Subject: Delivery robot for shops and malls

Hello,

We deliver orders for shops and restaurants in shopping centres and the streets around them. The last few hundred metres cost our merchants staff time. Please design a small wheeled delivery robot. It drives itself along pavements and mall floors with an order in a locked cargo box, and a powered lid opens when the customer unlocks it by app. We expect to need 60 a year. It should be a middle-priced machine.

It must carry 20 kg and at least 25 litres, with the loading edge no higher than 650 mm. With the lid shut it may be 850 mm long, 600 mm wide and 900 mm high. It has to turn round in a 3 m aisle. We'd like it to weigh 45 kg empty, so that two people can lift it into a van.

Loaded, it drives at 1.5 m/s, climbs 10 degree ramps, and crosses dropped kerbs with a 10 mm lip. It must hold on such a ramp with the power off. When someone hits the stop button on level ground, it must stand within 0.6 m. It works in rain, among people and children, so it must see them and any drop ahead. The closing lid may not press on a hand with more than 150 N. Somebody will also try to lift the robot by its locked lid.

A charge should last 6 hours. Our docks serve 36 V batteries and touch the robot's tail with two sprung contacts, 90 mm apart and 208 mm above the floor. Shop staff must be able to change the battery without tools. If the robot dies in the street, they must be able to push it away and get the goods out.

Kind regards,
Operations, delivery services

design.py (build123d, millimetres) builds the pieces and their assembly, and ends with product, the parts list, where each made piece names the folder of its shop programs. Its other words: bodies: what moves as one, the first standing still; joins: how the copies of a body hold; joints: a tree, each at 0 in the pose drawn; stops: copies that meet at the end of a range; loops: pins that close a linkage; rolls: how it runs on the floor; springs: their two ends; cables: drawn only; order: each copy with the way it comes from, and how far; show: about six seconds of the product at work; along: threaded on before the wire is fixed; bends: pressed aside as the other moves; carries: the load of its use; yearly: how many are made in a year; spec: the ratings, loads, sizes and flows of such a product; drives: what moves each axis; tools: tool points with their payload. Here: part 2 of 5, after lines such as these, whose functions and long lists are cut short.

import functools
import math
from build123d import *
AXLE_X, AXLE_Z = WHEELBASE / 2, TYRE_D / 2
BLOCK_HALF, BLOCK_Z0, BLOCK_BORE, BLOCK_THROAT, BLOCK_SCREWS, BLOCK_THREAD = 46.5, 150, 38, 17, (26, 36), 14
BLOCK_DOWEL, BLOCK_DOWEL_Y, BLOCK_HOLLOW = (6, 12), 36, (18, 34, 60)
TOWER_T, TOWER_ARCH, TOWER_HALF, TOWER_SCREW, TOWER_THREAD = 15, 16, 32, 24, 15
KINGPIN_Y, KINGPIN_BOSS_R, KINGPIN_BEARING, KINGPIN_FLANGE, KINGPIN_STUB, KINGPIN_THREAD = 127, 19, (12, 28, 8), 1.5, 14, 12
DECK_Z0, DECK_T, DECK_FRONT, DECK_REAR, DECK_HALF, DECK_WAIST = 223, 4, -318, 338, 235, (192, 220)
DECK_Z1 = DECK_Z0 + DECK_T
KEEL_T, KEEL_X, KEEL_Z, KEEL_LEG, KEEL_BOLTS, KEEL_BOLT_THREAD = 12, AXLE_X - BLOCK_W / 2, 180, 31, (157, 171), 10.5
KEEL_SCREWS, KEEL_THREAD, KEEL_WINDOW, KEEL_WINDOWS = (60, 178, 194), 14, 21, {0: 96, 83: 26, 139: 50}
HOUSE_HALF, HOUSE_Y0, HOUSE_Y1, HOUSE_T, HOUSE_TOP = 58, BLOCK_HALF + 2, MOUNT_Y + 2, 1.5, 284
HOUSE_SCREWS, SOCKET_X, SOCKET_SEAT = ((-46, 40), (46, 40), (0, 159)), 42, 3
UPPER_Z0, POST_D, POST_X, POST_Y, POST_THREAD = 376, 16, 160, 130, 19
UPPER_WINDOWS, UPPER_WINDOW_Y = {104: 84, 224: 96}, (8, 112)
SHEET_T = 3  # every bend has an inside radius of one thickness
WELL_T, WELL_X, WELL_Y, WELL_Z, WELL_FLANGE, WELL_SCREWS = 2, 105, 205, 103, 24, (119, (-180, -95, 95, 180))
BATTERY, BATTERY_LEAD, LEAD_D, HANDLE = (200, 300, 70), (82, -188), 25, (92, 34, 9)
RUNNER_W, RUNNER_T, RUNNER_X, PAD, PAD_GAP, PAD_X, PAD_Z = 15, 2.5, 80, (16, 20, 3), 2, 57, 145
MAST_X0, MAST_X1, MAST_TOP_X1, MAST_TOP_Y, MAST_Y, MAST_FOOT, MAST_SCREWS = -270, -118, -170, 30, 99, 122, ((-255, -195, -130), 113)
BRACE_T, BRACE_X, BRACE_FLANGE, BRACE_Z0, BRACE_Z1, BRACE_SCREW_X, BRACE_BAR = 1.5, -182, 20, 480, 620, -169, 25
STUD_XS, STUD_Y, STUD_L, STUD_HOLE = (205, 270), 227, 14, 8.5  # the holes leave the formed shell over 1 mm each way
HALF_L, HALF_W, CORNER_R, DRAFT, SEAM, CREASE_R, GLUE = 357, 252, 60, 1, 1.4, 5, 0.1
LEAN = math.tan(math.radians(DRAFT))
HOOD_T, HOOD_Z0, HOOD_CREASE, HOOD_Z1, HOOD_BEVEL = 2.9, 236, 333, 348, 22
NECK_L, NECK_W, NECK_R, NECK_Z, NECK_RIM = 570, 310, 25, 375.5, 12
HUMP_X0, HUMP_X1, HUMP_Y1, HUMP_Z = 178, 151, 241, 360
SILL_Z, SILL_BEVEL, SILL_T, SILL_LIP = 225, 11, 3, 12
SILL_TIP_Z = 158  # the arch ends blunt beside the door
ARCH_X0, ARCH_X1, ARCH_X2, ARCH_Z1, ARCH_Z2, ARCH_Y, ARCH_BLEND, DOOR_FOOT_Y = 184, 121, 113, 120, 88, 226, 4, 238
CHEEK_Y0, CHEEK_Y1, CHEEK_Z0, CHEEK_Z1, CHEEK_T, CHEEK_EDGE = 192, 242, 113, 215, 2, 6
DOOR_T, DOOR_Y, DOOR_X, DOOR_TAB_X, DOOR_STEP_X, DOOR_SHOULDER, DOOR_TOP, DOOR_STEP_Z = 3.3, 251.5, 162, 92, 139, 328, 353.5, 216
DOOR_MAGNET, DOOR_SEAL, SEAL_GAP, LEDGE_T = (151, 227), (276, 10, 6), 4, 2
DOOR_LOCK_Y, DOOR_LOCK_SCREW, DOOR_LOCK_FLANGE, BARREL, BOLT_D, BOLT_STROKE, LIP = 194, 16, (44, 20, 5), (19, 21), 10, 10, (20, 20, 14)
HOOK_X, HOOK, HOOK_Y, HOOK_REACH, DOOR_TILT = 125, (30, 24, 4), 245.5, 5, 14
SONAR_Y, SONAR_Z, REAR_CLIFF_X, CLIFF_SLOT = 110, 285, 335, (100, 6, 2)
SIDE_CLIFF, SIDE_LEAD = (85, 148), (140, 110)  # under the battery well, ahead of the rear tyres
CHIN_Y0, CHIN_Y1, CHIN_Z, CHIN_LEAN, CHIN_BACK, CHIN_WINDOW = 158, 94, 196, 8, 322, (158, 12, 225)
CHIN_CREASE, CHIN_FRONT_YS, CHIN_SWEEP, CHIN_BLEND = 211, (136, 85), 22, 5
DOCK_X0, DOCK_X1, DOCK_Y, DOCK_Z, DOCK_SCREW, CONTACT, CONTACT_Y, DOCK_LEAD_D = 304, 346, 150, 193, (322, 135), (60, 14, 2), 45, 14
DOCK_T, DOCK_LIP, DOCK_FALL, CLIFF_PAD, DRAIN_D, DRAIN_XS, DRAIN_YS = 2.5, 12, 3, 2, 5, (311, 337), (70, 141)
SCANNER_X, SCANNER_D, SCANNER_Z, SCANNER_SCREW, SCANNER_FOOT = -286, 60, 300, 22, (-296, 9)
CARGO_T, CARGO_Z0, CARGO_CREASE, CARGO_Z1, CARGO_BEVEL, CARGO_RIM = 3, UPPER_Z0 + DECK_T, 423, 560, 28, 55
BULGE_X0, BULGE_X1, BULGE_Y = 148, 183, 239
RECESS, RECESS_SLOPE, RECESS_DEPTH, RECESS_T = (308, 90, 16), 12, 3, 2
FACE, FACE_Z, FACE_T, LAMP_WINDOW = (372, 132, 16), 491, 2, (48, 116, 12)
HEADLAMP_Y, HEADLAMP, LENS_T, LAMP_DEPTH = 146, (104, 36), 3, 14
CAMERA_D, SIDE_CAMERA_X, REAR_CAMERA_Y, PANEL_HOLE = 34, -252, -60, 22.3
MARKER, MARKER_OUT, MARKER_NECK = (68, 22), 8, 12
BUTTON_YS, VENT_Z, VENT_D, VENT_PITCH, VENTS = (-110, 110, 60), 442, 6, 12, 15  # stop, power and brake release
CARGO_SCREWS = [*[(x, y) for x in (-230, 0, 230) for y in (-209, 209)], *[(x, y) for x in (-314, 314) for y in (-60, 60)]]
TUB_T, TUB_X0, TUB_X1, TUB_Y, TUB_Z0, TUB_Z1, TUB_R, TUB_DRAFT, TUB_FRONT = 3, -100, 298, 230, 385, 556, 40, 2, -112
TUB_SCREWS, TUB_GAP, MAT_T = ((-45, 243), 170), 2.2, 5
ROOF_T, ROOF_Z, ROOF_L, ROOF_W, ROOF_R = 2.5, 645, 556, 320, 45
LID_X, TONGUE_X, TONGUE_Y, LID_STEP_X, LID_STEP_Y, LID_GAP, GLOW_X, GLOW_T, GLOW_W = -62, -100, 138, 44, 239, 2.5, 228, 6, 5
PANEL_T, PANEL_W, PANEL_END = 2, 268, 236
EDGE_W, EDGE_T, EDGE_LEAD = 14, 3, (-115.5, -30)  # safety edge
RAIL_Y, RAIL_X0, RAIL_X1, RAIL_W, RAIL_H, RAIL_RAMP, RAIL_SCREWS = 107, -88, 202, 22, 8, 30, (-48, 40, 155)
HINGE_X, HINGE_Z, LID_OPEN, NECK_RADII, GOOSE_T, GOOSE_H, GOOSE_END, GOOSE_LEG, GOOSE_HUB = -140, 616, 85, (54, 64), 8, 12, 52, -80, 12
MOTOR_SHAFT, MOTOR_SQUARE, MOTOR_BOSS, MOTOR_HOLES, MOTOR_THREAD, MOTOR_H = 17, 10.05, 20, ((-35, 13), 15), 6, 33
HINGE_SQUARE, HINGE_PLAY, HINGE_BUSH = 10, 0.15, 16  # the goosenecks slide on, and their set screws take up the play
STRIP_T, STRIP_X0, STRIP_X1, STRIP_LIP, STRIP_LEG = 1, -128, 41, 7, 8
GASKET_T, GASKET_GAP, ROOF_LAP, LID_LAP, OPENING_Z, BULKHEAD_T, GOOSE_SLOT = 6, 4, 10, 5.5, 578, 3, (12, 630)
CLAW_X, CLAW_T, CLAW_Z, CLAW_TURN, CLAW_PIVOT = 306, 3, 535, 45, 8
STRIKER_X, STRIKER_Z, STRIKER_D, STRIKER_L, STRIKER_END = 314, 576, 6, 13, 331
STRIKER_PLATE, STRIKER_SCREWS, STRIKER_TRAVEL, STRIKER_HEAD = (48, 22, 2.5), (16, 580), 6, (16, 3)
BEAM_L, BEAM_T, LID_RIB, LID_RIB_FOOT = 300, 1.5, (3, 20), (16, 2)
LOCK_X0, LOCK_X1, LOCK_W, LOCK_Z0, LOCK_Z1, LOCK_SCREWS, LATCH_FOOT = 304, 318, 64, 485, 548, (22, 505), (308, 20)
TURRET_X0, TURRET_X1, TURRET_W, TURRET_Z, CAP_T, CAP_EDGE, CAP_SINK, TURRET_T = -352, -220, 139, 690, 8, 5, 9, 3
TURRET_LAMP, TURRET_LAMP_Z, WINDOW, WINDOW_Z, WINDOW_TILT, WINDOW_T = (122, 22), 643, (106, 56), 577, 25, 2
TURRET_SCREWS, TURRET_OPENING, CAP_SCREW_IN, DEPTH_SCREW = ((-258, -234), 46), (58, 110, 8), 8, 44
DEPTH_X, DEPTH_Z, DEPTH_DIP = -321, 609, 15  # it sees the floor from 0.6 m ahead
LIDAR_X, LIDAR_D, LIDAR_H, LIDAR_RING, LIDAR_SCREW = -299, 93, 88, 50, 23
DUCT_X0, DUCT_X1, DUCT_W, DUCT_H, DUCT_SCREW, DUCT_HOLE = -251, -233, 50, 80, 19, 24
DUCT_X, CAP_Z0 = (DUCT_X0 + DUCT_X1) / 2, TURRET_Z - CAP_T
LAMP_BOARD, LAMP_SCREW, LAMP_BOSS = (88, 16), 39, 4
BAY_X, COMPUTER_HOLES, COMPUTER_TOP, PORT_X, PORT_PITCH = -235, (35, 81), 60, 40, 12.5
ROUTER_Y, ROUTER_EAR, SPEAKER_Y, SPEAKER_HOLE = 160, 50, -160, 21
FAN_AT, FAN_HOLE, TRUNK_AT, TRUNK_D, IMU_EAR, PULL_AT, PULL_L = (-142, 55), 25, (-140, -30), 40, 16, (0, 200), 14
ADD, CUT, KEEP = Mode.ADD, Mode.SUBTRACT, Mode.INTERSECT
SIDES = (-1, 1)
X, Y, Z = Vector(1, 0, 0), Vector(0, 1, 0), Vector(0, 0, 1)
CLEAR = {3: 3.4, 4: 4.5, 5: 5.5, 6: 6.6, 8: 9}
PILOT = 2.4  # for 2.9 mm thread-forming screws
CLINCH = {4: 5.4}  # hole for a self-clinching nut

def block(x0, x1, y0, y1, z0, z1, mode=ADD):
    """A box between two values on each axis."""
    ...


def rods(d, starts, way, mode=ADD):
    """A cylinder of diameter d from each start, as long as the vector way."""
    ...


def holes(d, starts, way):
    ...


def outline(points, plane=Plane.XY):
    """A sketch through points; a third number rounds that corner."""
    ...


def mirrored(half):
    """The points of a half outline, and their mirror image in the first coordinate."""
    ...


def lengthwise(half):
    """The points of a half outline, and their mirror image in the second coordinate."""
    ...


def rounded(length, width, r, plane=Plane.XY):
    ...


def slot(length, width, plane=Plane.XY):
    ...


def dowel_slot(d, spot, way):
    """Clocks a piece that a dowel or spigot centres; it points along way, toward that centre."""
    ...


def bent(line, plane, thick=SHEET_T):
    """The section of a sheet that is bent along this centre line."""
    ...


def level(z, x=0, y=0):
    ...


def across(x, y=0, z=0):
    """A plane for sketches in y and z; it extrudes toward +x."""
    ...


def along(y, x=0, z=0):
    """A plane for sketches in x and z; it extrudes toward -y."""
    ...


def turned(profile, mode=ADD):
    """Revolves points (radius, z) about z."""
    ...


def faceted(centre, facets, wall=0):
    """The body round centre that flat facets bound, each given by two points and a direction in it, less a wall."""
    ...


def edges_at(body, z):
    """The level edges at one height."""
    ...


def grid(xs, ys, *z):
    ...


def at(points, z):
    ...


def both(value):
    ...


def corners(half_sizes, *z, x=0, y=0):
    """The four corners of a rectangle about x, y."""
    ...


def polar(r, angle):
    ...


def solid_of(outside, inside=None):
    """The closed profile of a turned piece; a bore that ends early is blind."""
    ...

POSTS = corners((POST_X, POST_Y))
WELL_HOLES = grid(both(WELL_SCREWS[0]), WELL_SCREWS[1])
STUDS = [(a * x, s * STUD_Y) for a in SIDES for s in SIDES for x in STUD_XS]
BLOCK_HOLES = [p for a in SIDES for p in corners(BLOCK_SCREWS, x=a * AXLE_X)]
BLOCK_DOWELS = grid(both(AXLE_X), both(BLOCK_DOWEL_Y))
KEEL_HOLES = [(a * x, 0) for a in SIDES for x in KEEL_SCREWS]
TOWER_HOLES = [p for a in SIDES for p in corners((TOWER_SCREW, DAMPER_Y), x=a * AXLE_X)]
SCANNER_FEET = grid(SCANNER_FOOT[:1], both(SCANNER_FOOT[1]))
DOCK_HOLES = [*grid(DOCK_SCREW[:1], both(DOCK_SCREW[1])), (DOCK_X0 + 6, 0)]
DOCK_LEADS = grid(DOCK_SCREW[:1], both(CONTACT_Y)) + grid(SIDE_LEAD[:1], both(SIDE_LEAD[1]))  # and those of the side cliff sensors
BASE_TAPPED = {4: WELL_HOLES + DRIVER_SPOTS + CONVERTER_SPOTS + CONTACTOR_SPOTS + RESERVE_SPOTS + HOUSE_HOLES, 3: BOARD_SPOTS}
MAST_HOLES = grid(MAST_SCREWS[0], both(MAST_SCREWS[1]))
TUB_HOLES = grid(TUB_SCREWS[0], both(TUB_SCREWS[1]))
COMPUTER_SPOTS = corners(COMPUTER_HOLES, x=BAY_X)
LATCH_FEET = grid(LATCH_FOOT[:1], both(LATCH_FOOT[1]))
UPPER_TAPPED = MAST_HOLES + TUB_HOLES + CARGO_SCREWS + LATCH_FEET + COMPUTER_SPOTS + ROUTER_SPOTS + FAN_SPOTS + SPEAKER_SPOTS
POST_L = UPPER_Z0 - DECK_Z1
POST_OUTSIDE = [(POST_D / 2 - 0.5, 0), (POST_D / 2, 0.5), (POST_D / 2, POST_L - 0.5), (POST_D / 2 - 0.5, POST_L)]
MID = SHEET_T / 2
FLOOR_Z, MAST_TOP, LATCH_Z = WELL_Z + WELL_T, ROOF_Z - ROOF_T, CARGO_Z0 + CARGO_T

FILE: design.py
WELL_LINE = mirrored([(WELL_X + WELL_FLANGE, DECK_Z0 - WELL_T / 2), (WELL_X - WELL_T / 2, DECK_Z0 - WELL_T / 2), (WELL_X - WELL_T / 2, WELL_Z + WELL_T / 2)])
MAST_LINES = {s: [(s * MAST_FOOT, CARGO_Z0 + MID), (s * (MAST_Y - MID), CARGO_Z0 + MID), (s * (MAST_Y - MID), MAST_TOP - MID), (s * MAST_TOP_Y, MAST_TOP - MID)] for s in SIDES}
BRACE_Y = MAST_Y - SHEET_T
BRACE_LINE = lengthwise([(BRACE_X + BRACE_FLANGE, BRACE_Y - BRACE_T / 2), (BRACE_X + BRACE_T / 2, BRACE_Y - BRACE_T / 2)])
LATCH_LINE = [(LATCH_FOOT[0] - 7, LATCH_Z + MID), (LOCK_X1 + MID, LATCH_Z + MID), (LOCK_X1 + MID, LOCK_Z1 - 8)]
SCANNER_LINE = [(SCANNER_FOOT[0] + 10, DECK_Z1 + MID), (DECK_FRONT + MID, DECK_Z1 + MID), (DECK_FRONT + MID, SCANNER_Z - MID), (SCANNER_X + SCANNER_D / 2, SCANNER_Z - MID)]
BATTERY_END, BATTERY_Z = BATTERY[1] / 2, FLOOR_Z + RUNNER_T + BATTERY[2] / 2
DOOR_LOCKS = grid([0], both(DOOR_LOCK_Y))
DOOR_LOCK_HOLES, SCANNER_HOLES = corners((DOOR_LOCK_SCREW, DOOR_LOCK_Y)), corners((SCANNER_SCREW - 6, SCANNER_SCREW), x=SCANNER_X)
BRACE_HOLES = {s: [(BRACE_SCREW_X, s * BRACE_Y, z) for z in (BRACE_Z0 + 10, BRACE_Z1 - 10)] for s in SIDES}
CHEEK_SCREWS = grid([CHEEK_Y0 + CHEEK_EDGE], (CHEEK_Z0 + CHEEK_EDGE, CHEEK_Z1 - CHEEK_EDGE))
CHEEK_HOLES = {a: [(a * WELL_X, s * y, z) for s in SIDES for y, z in CHEEK_SCREWS] for a in SIDES}
LOCK_HOLES = grid([LOCK_X1], both(LOCK_SCREWS[0]), LOCK_SCREWS[1])
TURRET_HOLES = grid(TURRET_SCREWS[0], both(TURRET_SCREWS[1]))
MOTOR_SPOTS = [(HINGE_X + x, HINGE_Z + z) for z in MOTOR_HOLES[0] for x in both(MOTOR_HOLES[1])]


def plan(inset, z):
    """The outline of both bodies, so far inside their widest line."""
    return rounded(2 * (HALF_L - inset), 2 * (HALF_W - inset), CORNER_R - inset, level(z))


def make_base_deck():
    waist_x, waist_y = DECK_WAIST
    with BuildPart() as deck:
        extrude(outline(lengthwise([(DECK_FRONT, DECK_HALF, 24), (-waist_x, DECK_HALF, 3), (-waist_x, waist_y, 3), (waist_x, waist_y, 3), (waist_x, DECK_HALF, 3),
                                    (DECK_REAR, DECK_HALF, 45)]), level(DECK_Z0)), DECK_T)
        window = outline(mirrored([(TOWER_ARCH - 0.5, HOUSE_Y0, 4), (TOWER_ARCH - 0.5, 76, 2), (HOUSE_HALF, 76, 4), (HOUSE_HALF, HOUSE_Y1, 12)]), level(DECK_Z0))
        for a, turn in grid(SIDES, (0, 180)):  # room for damper, links and kingpin
            extrude(Pos(a * AXLE_X, 0) * Rot(0, 0, turn) * window, DECK_T, mode=CUT)
        for d, spots in ((CLEAR[8], [*POSTS, PULL_AT]), (STUD_HOLE, STUDS), (CLEAR[6], BLOCK_HOLES + TOWER_HOLES + KEEL_HOLES), (CLEAR[4], SCANNER_FEET + DOCK_HOLES),
                         (BLOCK_DOWEL[0], BLOCK_DOWELS[::2]), (BLOCK_BORE + 0.5, [(-AXLE_X, 0)]), (LEAD_D, [BATTERY_LEAD]), (DOCK_LEAD_D, DOCK_LEADS), *BASE_TAPPED.items()):
            holes(d, at(spots, DECK_Z0), DECK_T * Z)
        for spot in at(BLOCK_DOWELS[1::2], DECK_Z0):
            extrude(dowel_slot(BLOCK_DOWEL[0], spot, Y), DECK_T, mode=CUT)
    return deck.part


def make_keel():
    """Runs under the deck from one axle block to the other, and takes the moments of drive, brakes and kerbs."""
    leg = KEEL_X - KEEL_LEG
    with BuildPart() as keel:
        extrude(outline(mirrored([(KEEL_X, DECK_Z0), (KEEL_X, BLOCK_Z0), (leg, BLOCK_Z0), (leg, KEEL_Z, 3)]), along(KEEL_T / 2)), KEEL_T)
        for x, length in KEEL_WINDOWS.items():
            for middle in set(both(x)):
                extrude(slot(length, KEEL_WINDOW, along(KEEL_T / 2, middle, (KEEL_Z + DECK_Z0) / 2)), KEEL_T, mode=CUT)
        holes(6, at(KEEL_HOLES, DECK_Z0), -KEEL_THREAD * Z)
        for a in SIDES:
            holes(CLEAR[6], [(a * KEEL_X, 0, z) for z in KEEL_BOLTS], -a * KEEL_LEG * X)
    return keel.part


@functools.cache
def make_wheel_house():
    """Covers a window of the deck at the rear right and the front left, and carries the wheel's socket."""
    length, width, foot = 2 * HOUSE_HALF, HOUSE_Y1 - HOUSE_Y0, level(DECK_Z1, 0, (HOUSE_Y0 + HOUSE_Y1) / 2)
    with BuildPart() as house:
        extrude(rounded(length + 2 * HOUSE_T, width + 2 * HOUSE_T, 4 + HOUSE_T, foot), HOUSE_TOP + HOUSE_T - DECK_Z1)
        for x, y in HOUSE_SCREWS:
            extrude(rounded(12, 26, 4, level(DECK_Z1, x, y + math.copysign(7, foot.origin.Y - y))), 3)
        extrude(rounded(length, width, 4, foot), HOUSE_TOP - DECK_Z1, mode=CUT)
        holes(CLEAR[4], at(HOUSE_SCREWS, DECK_Z1), 3 * Z)
        rods(32, [(SOCKET_X, KINGPIN_Y, HOUSE_TOP)], SOCKET_SEAT * Z)
        holes(PANEL_HOLE, [(SOCKET_X, KINGPIN_Y, HOUSE_TOP)], SOCKET_SEAT * Z)
    return house.part


def make_mirrored_wheel_house():
    with BuildPart() as house:
        add(mirror(make_wheel_house(), Plane.YZ, mode=Mode.PRIVATE))
    return house.part


def make_upper_deck():
    with BuildPart() as deck:
        extrude(plan(CARGO_BEVEL, UPPER_Z0), DECK_T)
        for d, spots in ((CLEAR[8], POSTS), (TRUNK_D, [TRUNK_AT]), (54, [FAN_AT]), (5, [(BAY_X + x, SPEAKER_Y + y) for x, y in grid(range(-10, 11, 10), range(-10, 11, 10))]),
                         (4, UPPER_TAPPED)):
            holes(d, at(spots, UPPER_Z0), DECK_T * Z)
        y0, y1 = UPPER_WINDOW_Y
        for (x, length), s in grid(UPPER_WINDOWS.items(), SIDES):  # lightening under the mat; the deck is closed over the boards
            extrude(rounded(length, y1 - y0, 15, level(UPPER_Z0, x, s * (y0 + y1) / 2)), DECK_T, mode=CUT)
    return deck.part


def make_post():
    with BuildPart() as post:
        turned(solid_of(POST_OUTSIDE))
        holes(8, [(0, 0, 0)], POST_THREAD * Z)
        holes(8, [(0, 0, POST_L)], -POST_THREAD * Z)
    return post.part


def make_battery_well():
    """Open at its ends, so that it drains; the battery is a sealed one."""
    with BuildPart() as well:
        extrude(bent(WELL_LINE, along(WELL_Y), WELL_T), 2 * WELL_Y)
        extrude(rounded(KEEL_T + 1, 2 * (DECK_Z0 - KEEL_Z + 2), 2, across(0, 0, DECK_Z0)), KEEL_X, both=True, mode=CUT)  # for the keel
        holes(CLEAR[4], at(WELL_HOLES, DECK_Z0), -WELL_T * Z)
        holes(CLEAR[4], at(DOOR_LOCK_HOLES, WELL_Z), WELL_T * Z)
        holes(BOLT_D + 1, at(DOOR_LOCKS, WELL_Z), WELL_T * Z)
        for a in SIDES:
            holes(CLINCH[4], CHEEK_HOLES[a], -a * WELL_T * X)
    return well.part


def make_arch_cheek():
    """Carries the well's wall on to the door, and keeps a wheel's spray from the battery. In the flat: x outward, y up from its middle."""
    middle = (CHEEK_Z0 + CHEEK_Z1) / 2
    with BuildPart() as cheek:
        extrude(rounded(CHEEK_Y1 - CHEEK_Y0, CHEEK_Z1 - CHEEK_Z0, 3, level(0, (CHEEK_Y0 + CHEEK_Y1) / 2)), CHEEK_T)
        holes(CLEAR[4], [(y, z - middle, 0) for y, z in CHEEK_SCREWS], CHEEK_T * Z)
    return cheek.part


def make_battery_runner():
    """Two carry the battery and two guide its sides, clear of the nuts in the well."""
    with BuildPart() as runner:
        extrude(rounded(2 * WELL_Y, RUNNER_W, 2), RUNNER_T)
    return runner.part


def make_battery_pad():
    """The shut door squeezes it by a third against the battery's end."""
    with BuildPart() as pad:
        extrude(rounded(*PAD[:2], 3), PAD[2])
    return pad.part


def make_scanner_bracket():
    with BuildPart() as bracket:
        extrude(bent(SCANNER_LINE, along(SCANNER_D / 2)), SCANNER_D)
        holes(CLINCH[4], at(SCANNER_FEET, DECK_Z1), SHEET_T * Z)
        holes(CLEAR[3], at(SCANNER_HOLES, SCANNER_Z), -SHEET_T * Z)
        holes(8, at(SCANNER_HOLES[:2], DECK_Z1), SHEET_T * Z)  # for the driver
    return bracket.part


def mast_wall(s):
    """One of the two walls that carry the turret and the lid's hinge."""
    with BuildPart() as mast:
        extrude(bent(MAST_LINES[s], across(MAST_X0)), MAST_X1 - MAST_X0)
        block(MAST_TOP_X1, MAST_X1, *both(MAST_Y), MAST_TOP - 2 * SHEET_T - 1, MAST_TOP, CUT)
        extrude(rounded(70, 130, 15, along(MAST_Y, BAY_X + 15, 510)), 2 * MAST_Y, mode=CUT)
        holes(CLEAR[4], BRACE_HOLES[s], s * SHEET_T * Y)
        holes(10, at(COMPUTER_SPOTS, MAST_TOP), -SHEET_T * Z)  # for the driver
        holes(CLEAR[4], at(MAST_HOLES, CARGO_Z0), SHEET_T * Z)
        holes(CLINCH[4], at(TURRET_HOLES, MAST_TOP), -SHEET_T * Z)
    return mast.part


def make_left_mast():
    with BuildPart() as mast:
        add(mast_wall(-1))
        holes(CLEAR[4], [(x, -MAST_Y, z) for x, z in MOTOR_SPOTS], SHEET_T * Y)
        holes(MOTOR_BOSS + 0.5, [(HINGE_X, -MAST_Y, HINGE_Z)], SHEET_T * Y)
    return mast.part


def make_right_mast():
    with BuildPart() as mast:
        add(mast_wall(1))
        holes(HINGE_BUSH, [(HINGE_X, MAST_Y, HINGE_Z)], -SHEET_T * Y)
    return mast.part


def make_mast_brace():
    """Joins the masts into a channel, so that turret and hinge don't sway."""
    height = BRACE_Z1 - BRACE_Z0
    with BuildPart() as brace:
        extrude(bent(BRACE_LINE, level(BRACE_Z0), BRACE_T), height)
        extrude(rounded(2 * (BRACE_Y - BRACE_BAR), height - 2 * BRACE_BAR, 30, across(BRACE_X, 0, BRACE_Z0 + height / 2)), BRACE_T, mode=CUT)
        for s in SIDES:
            holes(CLINCH[4], BRACE_HOLES[s], -s * BRACE_T * Y)
    return brace.part


# ================================================================ Chassis shell
def inside(rows, wall):
    """Rows (inset, z) of a shell's outside, moved in by its wall."""
    normals = [Vector(b[1] - a[1], a[0] - b[0]).normalized() for a, b in zip(rows, rows[1:])]
    shifts = [X / (normals[0].X or 1), *[(m + n) / (1 + m.dot(n)) for m, n in zip(normals, normals[1:])], X / (normals[-1].X or 1)]
    return [(inset + wall * s.X, z + wall * s.Y) for (inset, z), s in zip(rows, shifts)]


HOOD_DRAW = (HOOD_CREASE - HOOD_Z0) * LEAN
SONARS = [Plane((HALF_L - (SONAR_Z - HOOD_Z0) * LEAN, y, SONAR_Z), Y, X + Z * LEAN) for y in both(SONAR_Y)]


def hump(side, wall):
    """The raised flank above a door."""
    outer = HALF_W - HOOD_DRAW - 1
    body = faceted((0, side * 220, HOOD_Z1), [((0, side * outer, HOOD_CREASE), (0, side * HUMP_Y1, HUMP_Z), X), ((0, 0, HUMP_Z), (0, 1, HUMP_Z), X),
                                              ((0, side * 164, HOOD_Z1), (0, side * 196, HUMP_Z), X),
                                              *[((a * HUMP_X0, 0, HOOD_CREASE), (a * HUMP_X1, 0, HUMP_Z), Y) for a in SIDES]], wall)
    with BuildPart() as raised:
        add(body)
        split(bisect_by=level(HOOD_CREASE - wall))
        fillet([e for e in raised.edges() if e.center().Z > HOOD_CREASE + 1], CREASE_R - wall)
    return raised.part


@functools.cache
def hood_body(wall=0):
    """The chassis shell as a solid; with a wall, the room inside it."""
    rows = inside([(0, HOOD_Z0), (HOOD_DRAW, HOOD_CREASE), (HOOD_BEVEL, HOOD_Z1), (CORNER_R, HOOD_Z1)], wall)[:3]
    with BuildPart() as body:
        loft([plan(*row) for row in rows], ruled=True)
        extrude(rounded(NECK_L - 2 * wall, NECK_W - 2 * wall, NECK_R - wall, level(HOOD_Z1 - wall)), NECK_Z - HOOD_Z1, taper=2)
        fillet([e for e in edges_at(body, HOOD_Z1 - wall) if abs(e.center().Y) < NECK_W / 2 + 1 and abs(e.center().X) < NECK_L / 2 + 1], CREASE_R + wall)
        fillet(edges_at(body, rows[1][1]) + [e for e in edges_at(body, rows[2][1]) if abs(e.center().X) > NECK_L / 2 + 15 or abs(e.center().Y) > NECK_W / 2 + 15]
               + edges_at(body, NECK_Z - wall), CREASE_R - wall)
        add([hump(side, wall) for side in SIDES])
    return body.part


def door_outline(gap=0):
    half = [(DOOR_STEP_X, 70), (DOOR_STEP_X, DOOR_STEP_Z, 3.5), (DOOR_X, DOOR_STEP_Z, 3.5), (DOOR_X, DOOR_SHOULDER, 3.5), (DOOR_TAB_X, DOOR_SHOULDER, 3.5), (DOOR_TAB_X, DOOR_TOP, 3.5)]
    with BuildSketch() as shape:
        add(outline(mirrored(half)))
        if gap:
            offset(amount=gap)
    return shape.sketch


def neck_opening():
    """The open top of the neck, and the notch for the scanner."""
    with BuildSketch() as shape:
        RectangleRounded(NECK_L - 2 * NECK_RIM, NECK_W - 2 * NECK_RIM, NECK_R - NECK_RIM)
        with Locations((SCANNER_X + SCANNER_D / 2, 0)):
            SlotOverall(2 * SCANNER_D + 6, SCANNER_D + 6)
    return shape.sketch


def make_chassis_shell():
    with BuildPart() as shell:
        add(hood_body())
        add(hood_body(HOOD_T), mode=CUT)
        extrude(level(HOOD_CREASE) * neck_opening(), 50, mode=CUT)
        for turn in (0, 180):
            extrude(Rot(0, 0, turn) * (along(-ARCH_Y) * door_outline(SEAM)), 40, mode=CUT)
        with Locations(*SONARS):
            Cylinder(PANEL_HOLE / 2, 16, mode=CUT)
    return shell.part


def arch_facets():
    """The slopes toward the wheels, with 3 deg of draft."""
    edge = [(ARCH_X0, HOOD_Z0), (ARCH_X1, ARCH_Z1), (ARCH_X2, ARCH_Z2)]
    return [((a * p[0], -HALF_W, p[1]), (a * q[0], -HALF_W, q[1]), (a * 3 * LEAN, 1, 0)) for a in SIDES for p, q in zip(edge, edge[1:])]


@functools.cache
def door_body(wall=0):
    """The left door before it is trimmed; with a wall, the room inside it."""
    side = [(-DOOR_FOOT_Y, ARCH_Z2), (-DOOR_Y, ARCH_Z1), (-DOOR_Y, HOOD_CREASE - 1), (-HUMP_Y1 - 0.5, HUMP_Z)]
    facets = [((0, *p), (0, *q), X) for p, q in zip(side, side[1:])] + [((0, *side[0]), (1, *side[0]), (0, 1, -3 * LEAN))]
    with BuildPart() as body:
        add(faceted((0, -ARCH_Y, 200), facets + arch_facets()[::2], wall))
        block(-300, 300, -300, -ARCH_Y + 10, 0, HUMP_Z + 10, KEEP)
        fillet([e for e in body.edges() if e.center().Y < -ARCH_Y + 9 and e.center().Z < HUMP_Z + 9], ARCH_BLEND - wall)
    return body.part


def make_door():
    with BuildPart() as door:
        add(door_body())
        add(door_body(DOOR_T), mode=CUT)
        extrude(along(-ARCH_Y) * door_outline(), 40, mode=KEEP)
    return door.part


DOOR_INSIDE, LEDGE_Y, LEDGE_Z = DOOR_T + GLUE - DOOR_Y, -DECK_WAIST[1] - SEAL_GAP, DECK_Z0 + DECK_T / 2
HOOK_Z = DOOR_SHOULDER + SEAM


def make_door_bracket():
    """Its lip rides up on the well's floor and takes the lock's bolt; its own floor shuts the gap from below, and two cheeks hold the battery."""
    face, half, foot, edge = DOOR_INSIDE, PAD_X + 8, -DOOR_FOOT_Y - 2, -WELL_Y - 1.5
    nose, z0, z1 = -BATTERY_END - PAD_GAP, PAD_Z - PAD[1] / 2 - 2, PAD_Z + PAD[1] / 2 + 2
    lip_w, lip_l, lip_h = LIP
    with BuildPart() as bracket:
        block(*both(WELL_X - 4), foot, edge, WELL_Z, FLOOR_Z)
        back = [(face + 3, ARCH_Z1 + 40), (face + 3, ARCH_Z1 + 6), (foot + 3, FLOOR_Z)]
        extrude(outline([*back, (foot, FLOOR_Z), (face, ARCH_Z1 + 5), (face, ARCH_Z1 + 40)], across(-half)), 2 * half)
        extrude(outline([(face + 3, ARCH_Z1 + 16), *back[1:], (-WELL_Y, FLOOR_Z), (lip_l - WELL_Y, FLOOR_Z + HOOK_REACH + 1), (lip_l - WELL_Y, FLOOR_Z + lip_h, 2),
                         (edge, FLOOR_Z + lip_h)], across(-lip_w / 2)), lip_w)
        holes(BOLT_D + 0.6, [(0, -DOOR_LOCK_Y, FLOOR_Z)], lip_h * Z)
        for x in both(PAD_X):
            extrude(outline([*back, (edge, FLOOR_Z), (edge, FLOOR_Z + 7), (nose, z0), (nose, z1)], across(x - 2)), 4)
            block(x - PAD[0] / 2, x + PAD[0] / 2, nose - 3, nose, z0, z1)
    return bracket.part


def make_door_hook():
    """Tucks up behind the shell's edge, so that the door comes off only when its foot has swung out."""
    width, height, thick = HOOK
    with BuildPart() as hook:
        extrude(outline([(DOOR_INSIDE, DOOR_SHOULDER - height), (DOOR_INSIDE + 2, DOOR_SHOULDER - height), (thick - HOOK_Y, DOOR_SHOULDER - 6), (thick - HOOK_Y, HOOK_Z + HOOK_REACH, 2),
                         (-HOOK_Y, HOOK_Z + HOOK_REACH, 0.5), (-HOOK_Y, DOOR_SHOULDER, 1), (DOOR_INSIDE, DOOR_SHOULDER)], across(-width / 2)), width)
    return hook.part


def make_door_ledge():
    """Closes the gap between door and deck against spray."""
    length, height, _ = DOOR_SEAL
    with BuildPart() as ledge:
        block(*both(length / 2), DOOR_INSIDE, LEDGE_Y, LEDGE_Z - height / 2, LEDGE_Z + height / 2)
        block(*both(length / 2 - LEDGE_T), DOOR_INSIDE + LEDGE_T, LEDGE_Y - LEDGE_T, LEDGE_Z - height / 2, LEDGE_Z + height / 2 - LEDGE_T, CUT)
    return ledge.part


def make_door_seal():
    """The deck's edge squeezes it by a third."""
    with BuildPart() as seal:
        extrude(rounded(*DOOR_SEAL[:2], 2), DOOR_SEAL[2])
    return seal.part

@functools.cache
def sill_ring():
    """The bevel under the chassis shell, with the lip that is bonded inside it."""
    lip = HOOD_T + 0.3
    with BuildPart() as sill:
        loft([plan(SILL_BEVEL, SILL_Z), plan(0, HOOD_Z0)], ruled=True)
        loft([plan(lip, HOOD_Z0), plan(lip + SILL_LIP * LEAN, HOOD_Z0 + SILL_LIP)], ruled=True)
        loft([plan(SILL_BEVEL + 4, SILL_Z), plan(lip + SILL_T, HOOD_Z0 - 2), plan(lip + SILL_T, HOOD_Z0 + SILL_LIP)], ruled=True, mode=CUT)
    return sill.part


def arch_body(wall=0):
    """The flank and the slope beside a door as a solid; with a wall, the room inside them."""
    with BuildPart() as body:
        add(faceted((0, 0, 200), [((0, -HALF_W, 0), (1, -HALF_W, 0), Z), arch_facets()[2]], wall))
        fillet(body.edges().sort_by_distance((ARCH_X1, -HALF_W, ARCH_Z1))[0], ARCH_BLEND - wall)
    return body.part


@functools.cache
def make_sill():
    """The corner at the rear left and the front right, with its wheel arch."""
    with BuildPart() as sill:
        add(arch_body())
        add(arch_body(SILL_T), mode=CUT)
        block(ARCH_X1, ARCH_X0 + 5, -HALF_W, -ARCH_Y, SILL_TIP_Z, HOOD_Z0, KEEP)
        block(ARCH_X0 - 8, ARCH_X0 + 5, -HALF_W + SILL_BEVEL + 2, -ARCH_Y, SILL_Z + 2, HOOD_Z0, CUT)
        add(sill_ring())
        block(0, HALF_L, -HALF_W, -CHIN_Y0, 0, HOOD_Z1, KEEP)
        extrude(along(-ARCH_Y + 5) * door_outline(SEAM), 40, mode=CUT)
        x, z = DOOR_MAGNET
        face = DOOR_INSIDE + 3
        block(x - 9, DOOR_X + 10, face, face + 7, z - 9, z + 8)  # carries the door's magnet
        holes(10.2, [(x, face, z)], 3 * Y)
        block(STUD_XS[0] - 8, HALF_L - CORNER_R, -HALF_W + 5, -HALF_W + SILL_BEVEL + 2, HOOD_Z0 - 4, DECK_Z1 + 14)  # a rib carries the studs' bosses
        for x in STUD_XS:
            extrude(outline([(x - 8, -HALF_W + SILL_BEVEL + 2), (x + 8, -HALF_W + SILL_BEVEL + 2), (x + 8, 8 - STUD_Y, 7), (x - 8, 8 - STUD_Y, 7)], level(DECK_Z1)), 14)
            holes(8.2, [(x, -STUD_Y, DECK_Z1)], 10 * Z)
    return sill.part


def make_mirrored_sill():
    with BuildPart() as sill:
        add(mirror(make_sill(), Plane.YZ, mode=Mode.PRIVATE))
    return sill.part


def make_tail_sill():
    with BuildPart() as sill:
        add(sill_ring())
        block(0, HALF_L, *both(CHIN_Y0), 0, HOOD_Z1, KEEP)
    return sill.part


CHIN_SLOPE = CHIN_LEAN / (HOOD_Z0 - CHIN_CREASE)
REAR_CLIFF = Plane((REAR_CLIFF_X, 0, DOCK_Z + DOCK_T + CLIFF_PAD), Y, -Z)
SIDE_CLIFFS = [Plane((SIDE_CLIFF[0], s * SIDE_CLIFF[1], WELL_Z - 6), Y, -Z) for s in SIDES]
CHIN_FACE = Plane((-HALF_L + CHIN_SLOPE * (HOOD_Z0 - CHIN_WINDOW[2]), 0, CHIN_WINDOW[2]), -Y, (-1, 0, -CHIN_SLOPE))


def chin_body(wall=0):
    """The chin as a solid, bevelled along its foot and its sloping ends; with a wall, the room inside it."""
    (top_y, crease_y), crease_x = CHIN_FRONT_YS, CHIN_LEAN - HALF_L
    facets = [((-HALF_L, 0, HOOD_Z0), (crease_x, 0, CHIN_CREASE), Y), ((crease_x, 0, CHIN_CREASE), (crease_x + CHIN_CREASE - CHIN_Z, 0, CHIN_Z), Y),
              ((0, 0, CHIN_Z), (1, 0, CHIN_Z), Y), *[((0, s * CHIN_Y0, HOOD_Z0), (0, s * CHIN_Y1, CHIN_Z), X) for s in SIDES],
              *[((-HALF_L, s * top_y, HOOD_Z0), (crease_x, s * crease_y, CHIN_CREASE), (*polar(1, s * (90 - CHIN_SWEEP)), 0)) for s in SIDES]]
    with BuildPart() as body:
        add(faceted((0, 0, 300), facets, wall))
        block(-HALF_L - 20, -CHIN_BACK + 20, *both(HALF_W), 0, HOOD_Z0 + 20, KEEP)
        if not wall:
            fillet([e for e in body.edges() if e.center().X < 19 - CHIN_BACK and e.center().Z < HOOD_Z0 + 19], CHIN_BLEND)
    return body.part


def make_chin():
    length, height, _ = CHIN_WINDOW
    with BuildPart() as chin:
        add(chin_body())
        block(-HALF_L, -CHIN_BACK, *both(CHIN_Y0), CHIN_Z, HOOD_Z0, KEEP)
        add(chin_body(SILL_T + 1), mode=CUT)
        with BuildPart(mode=Mode.PRIVATE) as rim:
            add(sill_ring())
            block(-HALF_L, 0, *both(CHIN_Y0), 0, HOOD_Z1, KEEP)
            block(-HALF_L, 0, *both(CHIN_Y0 - 25), 0, HOOD_Z0, CUT)
        add(rim.part)
        extrude(rounded(length + 0.4, height + 0.4, 3.2, CHIN_FACE), -WINDOW_T, mode=CUT)
        extrude(rounded(*CLIFF_SLOT, CHIN_FACE), -6, mode=CUT)
    return chin.part


def make_chin_window():
    with BuildPart() as window:
        extrude(rounded(*CHIN_WINDOW[:2], 3), WINDOW_T)
    return window.part


def make_dock_bar():
    """A lip runs out from under the deck and sheds what drips off the tail; what still gets in runs out through the floor."""
    length, height, thick = CONTACT
    z = (DOCK_Z + DECK_Z0) / 2
    with BuildPart() as bar:
        extrude(rounded(DOCK_X1 - DOCK_X0, 2 * DOCK_Y, 6, level(DOCK_Z, (DOCK_X0 + DOCK_X1) / 2)), DECK_Z0 - DOCK_Z)
        block(DOCK_X0 + DOCK_T, DOCK_X1 - DOCK_LIP, 4 - DOCK_Y, DOCK_Y - 4, DOCK_Z + DOCK_T, DECK_Z0, CUT)
        block(DOCK_X0 + DOCK_T, DOCK_X1 - 4, 4 - DOCK_Y, DOCK_Y - 4, DOCK_Z + DOCK_T, DECK_Z0 - DOCK_FALL - 1, CUT)
        extrude(outline([(DECK_REAR - 1, DECK_Z0), (DOCK_X1, DECK_Z0 - DOCK_FALL), (DOCK_X1, DECK_Z0)], along(DOCK_Y)), 2 * DOCK_Y, mode=CUT)
        rods(11, at(DOCK_HOLES, DOCK_Z), (DECK_Z0 - DOCK_Z) * Z)
        holes(5, at(DOCK_HOLES, DECK_Z0), -10 * Z)
        holes(DRAIN_D, [p for x, y in grid(DRAIN_XS, DRAIN_YS) for p in grid([x], both(y), DOCK_Z)], DOCK_T * Z)
        extrude(rounded(CLIFF_SLOT[0] + 14, CLIFF_SLOT[1] + 8, 1, REAR_CLIFF), CLIFF_PAD)
        extrude(rounded(*CLIFF_SLOT, REAR_CLIFF), CLIFF_PAD + DOCK_T, mode=CUT)
        for y in both(CONTACT_Y):
            extrude(slot(length + 0.4, height + 0.4, across(DOCK_X1, y, z)), 0.5 - thick, mode=CUT)
            holes(8, [(DOCK_X1, y, z)], -5 * X)
    return bar.part


def make_contact():
    with BuildPart() as contact:
        extrude(slot(*CONTACT[:2]), CONTACT[2])
    return contact.part


# ================================================================ Cargo body
def on_wall(x, y, heading, z=FACE_Z):
    """A plane on the cargo wall, under the point x, y of its rim; its z points out and its y up."""
    out = Vector(*polar(1, heading))
    return Plane(Vector(x, y, z) - out * ((CARGO_Z1 - z) * LEAN), Z.cross(out), out - Z * LEAN)


def on_corner(a, s):
    reach = CORNER_R * (1 - math.sqrt(0.5))
    return on_wall(a * (HALF_L - reach), s * (HALF_W - reach), math.degrees(math.atan2(s, a)))


FRONT_WALL = on_wall(-HALF_L, 0, 180)
FLANKS = [on_wall(0, s * HALF_W, s * 90) for s in SIDES]
WALL_CAMERAS = [*[on_wall(SIDE_CAMERA_X, s * HALF_W, s * 90) for s in SIDES], on_wall(HALF_L, REAR_CAMERA_Y, 0)]  # the rear one, beside the lock
MARKERS = [on_corner(a, s) for a in SIDES for s in SIDES]
BUTTONS = [on_wall(HALF_L, y, 0) for y in BUTTON_YS]
VENT_HOLES = [on_wall(HALF_L, (k - VENTS // 2) * VENT_PITCH, 0, VENT_Z) for k in range(VENTS)]
WALL_HOLES = {PANEL_HOLE: [FRONT_WALL, *WALL_CAMERAS, *BUTTONS], MARKER_NECK + 0.5: MARKERS, VENT_D: VENT_HOLES}
WALL_WINDOWS = [(size, xs, Plane(wall.origin, wall.x_dir, wall.x_dir.cross(Z)))
                for size, xs, wall in ((LAMP_WINDOW, both(HEADLAMP_Y), FRONT_WALL), *[(RECESS, [0], flank) for flank in FLANKS])]
CARGO_DRAW = (CARGO_Z1 - CARGO_CREASE) * LEAN


def bulge(wall):
    """The fuller middle of the lower bevel."""
    top = HALF_W - CARGO_DRAW - 0.7
    body = faceted((0, 0, CARGO_CREASE), [((0, 0, CARGO_Z0), (1, 0, CARGO_Z0), Y), *[((0, s * BULGE_Y, CARGO_Z0), (0, s * top, CARGO_CREASE), X) for s in SIDES],
                                          *[((a * BULGE_X0, s * BULGE_Y, CARGO_Z0), (a * BULGE_X1, s * top, CARGO_CREASE), (1.5 * a, -s, 0)) for a, s in grid(SIDES, SIDES)],
                                          *[((a * AXLE_X, 0, 0), (a * AXLE_X, 1, 0), Z) for a in SIDES]], wall)
    with BuildPart() as fuller:
        add(body)
        split(bisect_by=level(CARGO_CREASE), keep=Keep.BOTTOM)
        fillet([e for e in fuller.edges() if e.center().Z < CARGO_CREASE - 1], CREASE_R - wall)
    return fuller.part


@functools.cache
def cargo_body(wall=0):
    """The cargo shell as a solid; with a wall, the room inside it."""
    rows = inside([(CORNER_R, CARGO_Z0), (CARGO_BEVEL, CARGO_Z0), (CARGO_DRAW, CARGO_CREASE), (0, CARGO_Z1)], wall)[1:]
    with BuildPart() as body:
        loft([plan(*row) for row in rows], ruled=True)
        fillet(edges_at(body, rows[0][1]) + edges_at(body, rows[1][1]), CREASE_R - wall)
        add(bulge(wall))
    return body.part


def floor_opening():
    return rounded(2 * (HALF_L - CARGO_RIM), 2 * (HALF_W - CARGO_RIM), 10)


def make_cargo_shell():
    with BuildPart() as shell:
        add(cargo_body())
        add(cargo_body(CARGO_T), mode=CUT)
        split(bisect_by=level(CARGO_Z1 - GLUE), keep=Keep.BOTTOM)
        extrude(level(CARGO_Z0) * floor_opening(), 10, mode=CUT)
        holes(CLEAR[4], at(CARGO_SCREWS + LATCH_FEET, CARGO_Z0), 6 * Z)
        for size, xs, wall in WALL_WINDOWS:
            for x in xs:
                extrude(Pos(wall.x_dir * x) * rounded(*size, wall), 8, both=True, mode=CUT)
        for d, planes in WALL_HOLES.items():
            with Locations(*planes):
                Cylinder(d / 2, 16, mode=CUT)
    return shell.part


def recess_body(wall=0):
    """What lies in front of a flank panel; with a wall, that and the panel."""
    length, height, r = RECESS
    grow = wall * math.tan(math.atan2(RECESS_DEPTH, RECESS_SLOPE) / 2)
    with BuildPart() as body:
        block(*both(length / 2 + 10), *both(height / 2 + 10), -wall, 5)
        loft([rounded(length - 2 * (inset - grow), height - 2 * (inset - grow), r - inset + grow, level(-depth - wall)) for inset, depth in ((1, 0), (RECESS_SLOPE, RECESS_DEPTH))])
    return body.part


def make_flank_panel():  # a piece of its own, since a recess would lock the shell in its mould
    with BuildPart() as panel:
        add(recess_body(RECESS_T))
        add(recess_body(), mode=CUT)
    return panel.part


def make_face_panel():
    """Bonded all over to the shell's wall, which backs it."""
    with BuildPart() as panel:
        extrude(rounded(*FACE), FACE_T)
        for x in both(HEADLAMP_Y):
            extrude(slot(HEADLAMP[0] + 0.6, HEADLAMP[1] + 0.6, Plane((x, 0, 0), Y, Z)), FACE_T, mode=CUT)
        holes(PANEL_HOLE, [(0, 0, 0)], FACE_T * Z)
    return panel.part


def lamp_seat(plane):
    """Two bosses for a lamp board, and a window for its plug, on a floor that lies in this plane."""
    tops = [plane.from_local_coords((x, 0, LAMP_BOSS)) for x in both(LAMP_SCREW)]
    rods(7, tops, plane.z_dir * -9)
    holes(PILOT, tops, plane.z_dir * -9)
    extrude(rounded(11, 9, 1, plane), -4, mode=CUT)


def make_lamp_housing():
    length, width = HEADLAMP
    with BuildPart() as housing:
        extrude(slot(length + 8, width + 8), -3)
        extrude(slot(length - 2, width - 2), -LAMP_DEPTH - 2.5)
        extrude(slot(length - 6, width - 6), -LAMP_DEPTH, mode=CUT)
        lamp_seat(level(-LAMP_DEPTH))
    return housing.part


def make_headlamp_lens():
    with BuildPart() as lens:
        extrude(slot(*HEADLAMP), LENS_T)
    return lens.part


@functools.cache
def tub_body(wall=0):
    """The tub and its untrimmed flange as a solid; with a wall, the room inside it."""
    top = TUB_Z1 - TUB_T + wall
    with BuildPart() as body:
        extrude(rounded(TUB_X1 - TUB_X0 - 2 * wall, 2 * (TUB_Y - wall), TUB_R - wall, level(top, (TUB_X0 + TUB_X1) / 2)), TUB_Z0 + wall - top, taper=TUB_DRAFT)
        fillet(edges_at(body, TUB_Z0 + wall), 24 - wall)
        mouth = [e.center() for e in edges_at(body, top)]
        block(TUB_FRONT - 20, HALF_L + 20, *both(HALF_W + 20), top, TUB_Z1 + 10)
        fillet([edges_at(body, top)[k] for k, e in enumerate(edges_at(body, top)) if any((e.center() - p).length < 0.01 for p in mouth)], 3 + wall)
    return body.part


def tub_outline():
    """The flange fills the cargo shell and lifts out past the light guide; the claw comes up through a slot."""
    with BuildSketch() as shape:
        add(plan(CARGO_T + TUB_GAP, 0))
        split(bisect_by=across(TUB_FRONT))
        add(rounded(10, 72, 4, level(0, CLAW_X + CLAW_T / 2, 16)), mode=CUT)
    return shape.sketch


def make_tub():
    with BuildPart() as tub:
        add(tub_body())
        add(tub_body(TUB_T), mode=CUT)
        extrude(level(TUB_Z0) * tub_outline(), TUB_Z1 - TUB_Z0, mode=KEEP)
        holes(CLEAR[4], at(TUB_HOLES, TUB_Z0), 6 * Z)
    return tub.part


def make_tub_mat():
    with BuildPart() as mat:
        extrude(rounded(TUB_X1 - TUB_X0 - 40, 2 * (HALF_W - CARGO_RIM) - 8, 15, level(CARGO_Z0, (TUB_X0 + TUB_X1) / 2)), MAT_T)
        holes(9, at(TUB_HOLES, CARGO_Z0), MAT_T * Z)
        holes(18, grid([POST_X], both(POST_Y), CARGO_Z0), MAT_T * Z)
    return mat.part


# ================================================================ Roof and lid
ROOF_RISE = ROOF_Z - CARGO_Z1
ROOF_SLOPE, FLANK_SLOPE = ROOF_RISE / (HALF_L - ROOF_L / 2), ROOF_RISE / (HALF_W - ROOF_W / 2)


def roof_plan(z, wall=0):
    """The roof's outline at the height z; with a wall, that of the room inside it."""
    t = (z - CARGO_Z1) / ROOF_RISE
    length, width, r = [a + t * (b - a) for a, b in ((2 * HALF_L, ROOF_L), (2 * HALF_W, ROOF_W), (CORNER_R, ROOF_R))]
    return rounded(length - 2 * wall * math.hypot(1, 1 / ROOF_SLOPE), width - 2 * wall * math.hypot(1, 1 / FLANK_SLOPE), r - 0.8 * wall)


@functools.cache
def roof_body(wall=0, foot=CARGO_Z1, crease=CREASE_R):
    """Roof and lid as one solid; with a wall, the room inside them."""
    with BuildPart() as body:
        loft([level(z) * roof_plan(z, wall) for z in (foot, ROOF_Z - wall)], ruled=True)
        fillet(edges_at(body, ROOF_Z - wall), crease - wall)
    return body.part


def lid_outline(gap=0):
    """The lid from above; with a gap, the opening for it."""
    r = 5.5
    return outline(lengthwise([(TONGUE_X - gap, TONGUE_Y + gap, r + gap), (LID_X - gap, TONGUE_Y + gap, r), (LID_X - gap, LID_STEP_Y + gap, r + gap),
                               (LID_STEP_X - gap, LID_STEP_Y + gap, r), (LID_STEP_X - gap, HALF_W + 20), (HALF_L + 20, HALF_W + 20)]))


def lid_trim():
    """The lid's outline, cut back at the rear over the light guide."""
    with BuildSketch() as notch:
        add(outline(lengthwise([(GLOW_X, HALF_W + 30), (HALF_L + 30, HALF_W + 30)])))
        add(roof_plan(CARGO_Z1 + GLOW_T + 4), mode=CUT)
        fillet([v for v in notch.vertices() if abs(v.X - GLOW_X) < 0.01 and abs(v.Y) < HALF_W], 5.5)
    with BuildSketch() as shape:
        add(lid_outline())
        add(notch.sketch, mode=CUT)
    return shape.sketch


def turret_opening():
    return rounded(*TURRET_OPENING, level(0, TURRET_X0 + 41))


RAIL_HOLES, EDGE_X = grid(RAIL_SCREWS, both(RAIL_Y)), TONGUE_X - LID_GAP - 2 - EDGE_W


def make_roof():
    with BuildPart() as roof:
        add(roof_body())
        add(roof_body(ROOF_T), mode=CUT)
        for opening in (lid_outline(LID_GAP), turret_opening()):
            extrude(opening, ROOF_Z + 1, mode=CUT)
        holes(CLEAR[4], at(TURRET_HOLES, ROOF_Z), -5 * Z)
        holes(DUCT_HOLE, [(DUCT_X, 0, ROOF_Z)], -5 * Z)
        holes(4, [(*EDGE_LEAD, ROOF_Z)], -5 * Z)  # the safety edge is bonded over it
    return roof.part


STRIP_Y, STRIP_Z = HALF_W - CARGO_T - 0.4 - STRIP_T / 2, TUB_Z1 - TUB_T - 0.2 - STRIP_T / 2
STRIP_KNEE = CARGO_Z1 + (HALF_W - STRIP_Y) * FLANK_SLOPE - (ROOF_T + GLUE + STRIP_T / 2) * math.hypot(1, FLANK_SLOPE)
STRIP_RUN, STRIP_RISE = polar(STRIP_LEG, math.degrees(math.atan(FLANK_SLOPE)))
STRIP_LINE = [(STRIP_Y - STRIP_LIP, STRIP_Z), (STRIP_Y, STRIP_Z), (STRIP_Y, STRIP_KNEE), (STRIP_Y - STRIP_RUN, STRIP_KNEE + STRIP_RISE)]


def make_roof_strip():
    """Backs the roof's narrow end beside the lid; it lies inside the shell's rim and hooks under the tub's flange."""
    with BuildPart() as strip:
        extrude(bent(STRIP_LINE, across(0), STRIP_T), (STRIP_X1 - STRIP_X0) / 2, both=True)
    return strip.part


def make_lid():
    with BuildPart() as lid:
        extrude(level(CARGO_Z1 + LID_GAP) * lid_trim(), ROOF_RISE)
        add(roof_body(), mode=KEEP)
        add(roof_body(ROOF_T), mode=CUT)
        holes(CLEAR[4], at(RAIL_HOLES, ROOF_Z), -5 * Z)
    return lid.part


def make_roof_panel():
    with BuildPart() as panel:
        extrude(outline(lengthwise([(TURRET_X1 + 1, PANEL_W / 2, 20), (EDGE_X - GLUE, PANEL_W / 2)])), PANEL_T)
    return panel.part


def make_lid_panel():
    with BuildPart() as panel:
        extrude(outline(lengthwise([(TONGUE_X, PANEL_W / 2, 2), (PANEL_END, PANEL_W / 2, 25)])), PANEL_T)
        holes(CLEAR[4], at(RAIL_HOLES, 0), PANEL_T * Z)
    return panel.part


def make_rail():
    with BuildPart() as rail:
        extrude(outline([(RAIL_X0, 0), (RAIL_X1, 0), (RAIL_X1, 1), (RAIL_X1 - RAIL_RAMP, RAIL_H, 40), (RAIL_X0 + RAIL_RAMP, RAIL_H, 40), (RAIL_X0, 1)], along(RAIL_W / 2)), RAIL_W)
        extrude(outline(mirrored([(RAIL_W / 2, 0), (RAIL_W / 2 - 3, RAIL_H, 4)]), across(RAIL_X0)), RAIL_X1 - RAIL_X0, mode=KEEP)
        for x0, x1 in zip(RAIL_SCREWS, RAIL_SCREWS[1:]):
            block(x0 + 7, x1 - 7, *both(RAIL_W / 2 - 5), 0, RAIL_H - 3, CUT)
        holes(5, grid(RAIL_SCREWS, [0], 0), 6.5 * Z)
    return rail.part


def make_light_guide():
    with BuildPart() as guide:
        extrude(plan(0, CARGO_Z1), GLOW_T)
        extrude(plan(GLOW_W, CARGO_Z1), GLOW_T, mode=CUT)
        split(bisect_by=across(GLOW_X + 3))
    return guide.part


FRAME_X, FRAME_Z0, FRAME_IN = TONGUE_X - ROOF_LAP, TUB_Z1 + GLUE, ROOF_T + GASKET_GAP


def frame_body(wall=0, foot=FRAME_Z0):
    """The lid's frame as a solid, a gasket's gap under lid and roof; with a wall, the room inside it."""
    return roof_body(FRAME_IN + wall, foot, FRAME_IN + CREASE_R)


def frame_opening():
    r, front, side = 5.5, LID_X + LID_LAP, TONGUE_Y - LID_LAP
    with BuildSketch() as shape:
        add(outline(lengthwise([(TONGUE_X + LID_LAP, side, r), (front, side, r), (front, HALF_W), (HALF_L, HALF_W)])))
        add(roof_plan(OPENING_Z), mode=KEEP)
        fillet([v for v in shape.vertices() if abs(v.X - front) < 0.01 and abs(v.Y) > ROOF_W / 2], r)
    return shape.sketch


def make_lid_frame():
    """Stands on the tub's flange and carries the gasket all round the lid's edge."""
    with BuildPart() as frame:
        add(frame_body())
        add(frame_body(ROOF_T), mode=CUT)
        split(bisect_by=across(FRAME_X))
        extrude(frame_opening(), ROOF_Z, mode=CUT)
    return frame.part


def make_bulkhead():
    """Props the frame's front edge and parts the load from the computer bay."""
    width, top = GOOSE_SLOT
    with BuildPart() as bulkhead:
        add(frame_body(ROOF_T + GLUE, TUB_Z1))
        block(FRAME_X, FRAME_X + BULKHEAD_T, *both(HALF_W), TUB_Z1, ROOF_Z, KEEP)
        for y in both(RAIL_Y):
            extrude(rounded(width, 2 * (top - TUB_Z1), 1.5, across(FRAME_X, y, TUB_Z1)), BULKHEAD_T, mode=CUT)
    return bulkhead.part


def make_lid_gasket():
    """At its free thickness, which is less under the roof's strips: it is squeezed by a third all round, and sheds water over the shell's rim."""
    with BuildPart() as beside:
        for s in SIDES:
            block(STRIP_X0, STRIP_X1 + 0.5, s * (STRIP_Y - STRIP_RUN - 1), s * HALF_W, CARGO_Z1, ROOF_Z)
        add(roof_body(ROOF_T - GLUE), mode=CUT)
    with BuildPart() as gasket:
        add(roof_body(FRAME_IN - GASKET_T))
        add(frame_body(), mode=CUT)
        extrude(outline(lengthwise([(FRAME_X, TONGUE_Y + ROOF_LAP), (LID_X - ROOF_LAP, TONGUE_Y + ROOF_LAP, 5.5), (LID_X - ROOF_LAP, HALF_W), (HALF_L, HALF_W)])), ROOF_Z, mode=KEEP)
        extrude(frame_opening(), ROOF_Z, mode=CUT)
        add([make_light_guide(), beside.part], mode=CUT)
    return gasket.part


LID_UNDER, HINGE_HALF, HINGE_HOLE = ROOF_Z - ROOF_T - HINGE_Z, RAIL_Y + GOOSE_T / 2 + 3, HINGE_SQUARE + HINGE_PLAY
HINGE_SPACE = RAIL_Y - GOOSE_T / 2 - MAST_Y - 0.3  # what the motor's shaft and the bush stand out from the masts
HINGE_END = [(HINGE_SQUARE * 0.72, HINGE_HALF - 2.5), (HINGE_SQUARE * 0.47, HINGE_HALF)]


def make_gooseneck():
    """In the flat, about the hinge: x to the rear, y up."""
    inner, outer = NECK_RADII
    with BuildPart() as arm:
        with BuildSketch():
            Circle(outer)
            Circle(inner, mode=CUT)
            add(outline([(0, 0), polar(2 * outer, GOOSE_LEG), (2 * outer, LID_UNDER), (0, LID_UNDER)]), mode=KEEP)
            add(outline([(inner - 3, LID_UNDER), (inner, LID_UNDER - GOOSE_H), (GOOSE_END - HINGE_X, LID_UNDER - GOOSE_H, 6), (GOOSE_END - HINGE_X, LID_UNDER)]))
            with Locations(Rot(0, 0, GOOSE_LEG) * Pos(outer / 2 - 2, 0)):
                SlotOverall(outer + 4, 14)
            Circle(GOOSE_HUB)
            Rectangle(HINGE_HOLE, HINGE_HOLE, mode=CUT)
        extrude(amount=GOOSE_T)
        holes(4, [(0, 0, GOOSE_T / 2)], GOOSE_HUB * Y)  # a set screw takes up the square's play
        holes(CLEAR[4], [(x - HINGE_X, LID_UNDER, GOOSE_T / 2) for x in RAIL_SCREWS[:2]], -GOOSE_H * Y)
    return arm.part


def make_hinge_shaft():
    """One bar of drawn key steel, DIN 6880, h9, through both goosenecks and the motor."""
    with BuildPart() as shaft:
        Box(HINGE_SQUARE, HINGE_SQUARE, 2 * HINGE_HALF)
        turned(solid_of([*[(r, -z) for r, z in HINGE_END[::-1]], *HINGE_END]), KEEP)
    return shaft.part


STRIKER_FACE = STRIKER_X + STRIKER_PLATE[2]
STRIKER_HOLES = grid([STRIKER_FACE], both(STRIKER_SCREWS[0]), STRIKER_SCREWS[1])


def make_striker_block():
    """A box beam along the lid's rear edge, with two ribs to the rails' screws. It is bonded in; the striker is set on it afterwards, with the lid open."""
    (web, depth), (foot_w, foot_t), z0 = LID_RIB, LID_RIB_FOOT, STRIKER_Z - 7
    top, tip = ROOF_Z - ROOF_T, RAIL_SCREWS[-1] - foot_w / 2

    def under(x, gap=0):
        """A point so far under the lid's rear slope."""
        return x, CARGO_Z1 + (HALF_L - x) * ROOF_SLOPE - (ROOF_T + GLUE + gap) * math.hypot(1, ROOF_SLOPE)

    def knee(gap):
        return HALF_L - (top - gap - under(HALF_L, gap)[1]) / ROOF_SLOPE, top - gap

    def beam(wall):
        x0, x1 = STRIKER_FACE + wall, STRIKER_END - wall
        return [(x0, z0 + wall), (x1, z0 + wall), under(x1, wall), under(x0, wall)]
    with BuildPart() as striker:
        extrude(outline(beam(0), along(BEAM_L / 2)), BEAM_L)
        for s in SIDES:
            extrude(outline(beam(BEAM_T), along(s * STRIKER_PLATE[0] / 2)), -s * BEAM_L / 2, mode=CUT)
            skin = [under(STRIKER_FACE), (*knee(0), CREASE_R)]
            extrude(outline([*skin, (tip, top), (tip, top - foot_t), (*knee(foot_t), CREASE_R - foot_t), under(STRIKER_FACE, foot_t)],
                            along(s * RAIL_Y + foot_w / 2)), foot_w)
            extrude(outline([*skin, (tip + foot_w, top), (tip + foot_w, top - foot_t), (*knee(depth), 15), under(STRIKER_FACE, depth)], along(s * RAIL_Y + web / 2)), web)
        holes(CLEAR[4], at(RAIL_HOLES[4:], top), -foot_t * Z)
        holes(5, STRIKER_HOLES, 10 * X)
    return striker.part


def make_latch_bracket():
    """Takes a pull on the lid down into the upper deck."""
    with BuildPart() as bracket:
        extrude(bent(LATCH_LINE, along(LOCK_W / 2)), LOCK_W)
        holes(CLEAR[4], at(LATCH_FEET, LATCH_Z), SHEET_T * Z)
        holes(CLINCH[4], LOCK_HOLES, SHEET_T * X)
    return bracket.part


# ================================================================ Turret
TURRET_X, TURRET_L = (TURRET_X0 + TURRET_X1) / 2, TURRET_X1 - TURRET_X0
CAP_HOLES = corners((TURRET_L / 2 - CAP_SCREW_IN, TURRET_W / 2 - CAP_SCREW_IN - 2), x=TURRET_X)
LIDAR_HOLES, DUCT_HOLES, IMU_HOLES = corners((LIDAR_SCREW, LIDAR_SCREW), x=LIDAR_X), grid([DUCT_X], both(DUCT_SCREW)), grid([LIDAR_X], both(IMU_EAR))
TURRET_LAMP_FACE = Plane((TURRET_X0, 0, TURRET_LAMP_Z), -Y, -X)
WINDOW_UP = Vector(math.sin(math.radians(WINDOW_TILT)), 0, math.cos(math.radians(WINDOW_TILT)))
WINDOW_SEAT = Plane(Vector(TURRET_X0 + 3, 0, WINDOW_Z) + WINDOW_UP * (WINDOW[1] / 2), -Y, WINDOW_UP.cross(Y))
DEPTH_SEAT = Plane((DEPTH_X, 0, DEPTH_Z), -Y, -Vector(math.cos(math.radians(DEPTH_DIP)), 0, math.sin(math.radians(DEPTH_DIP))))
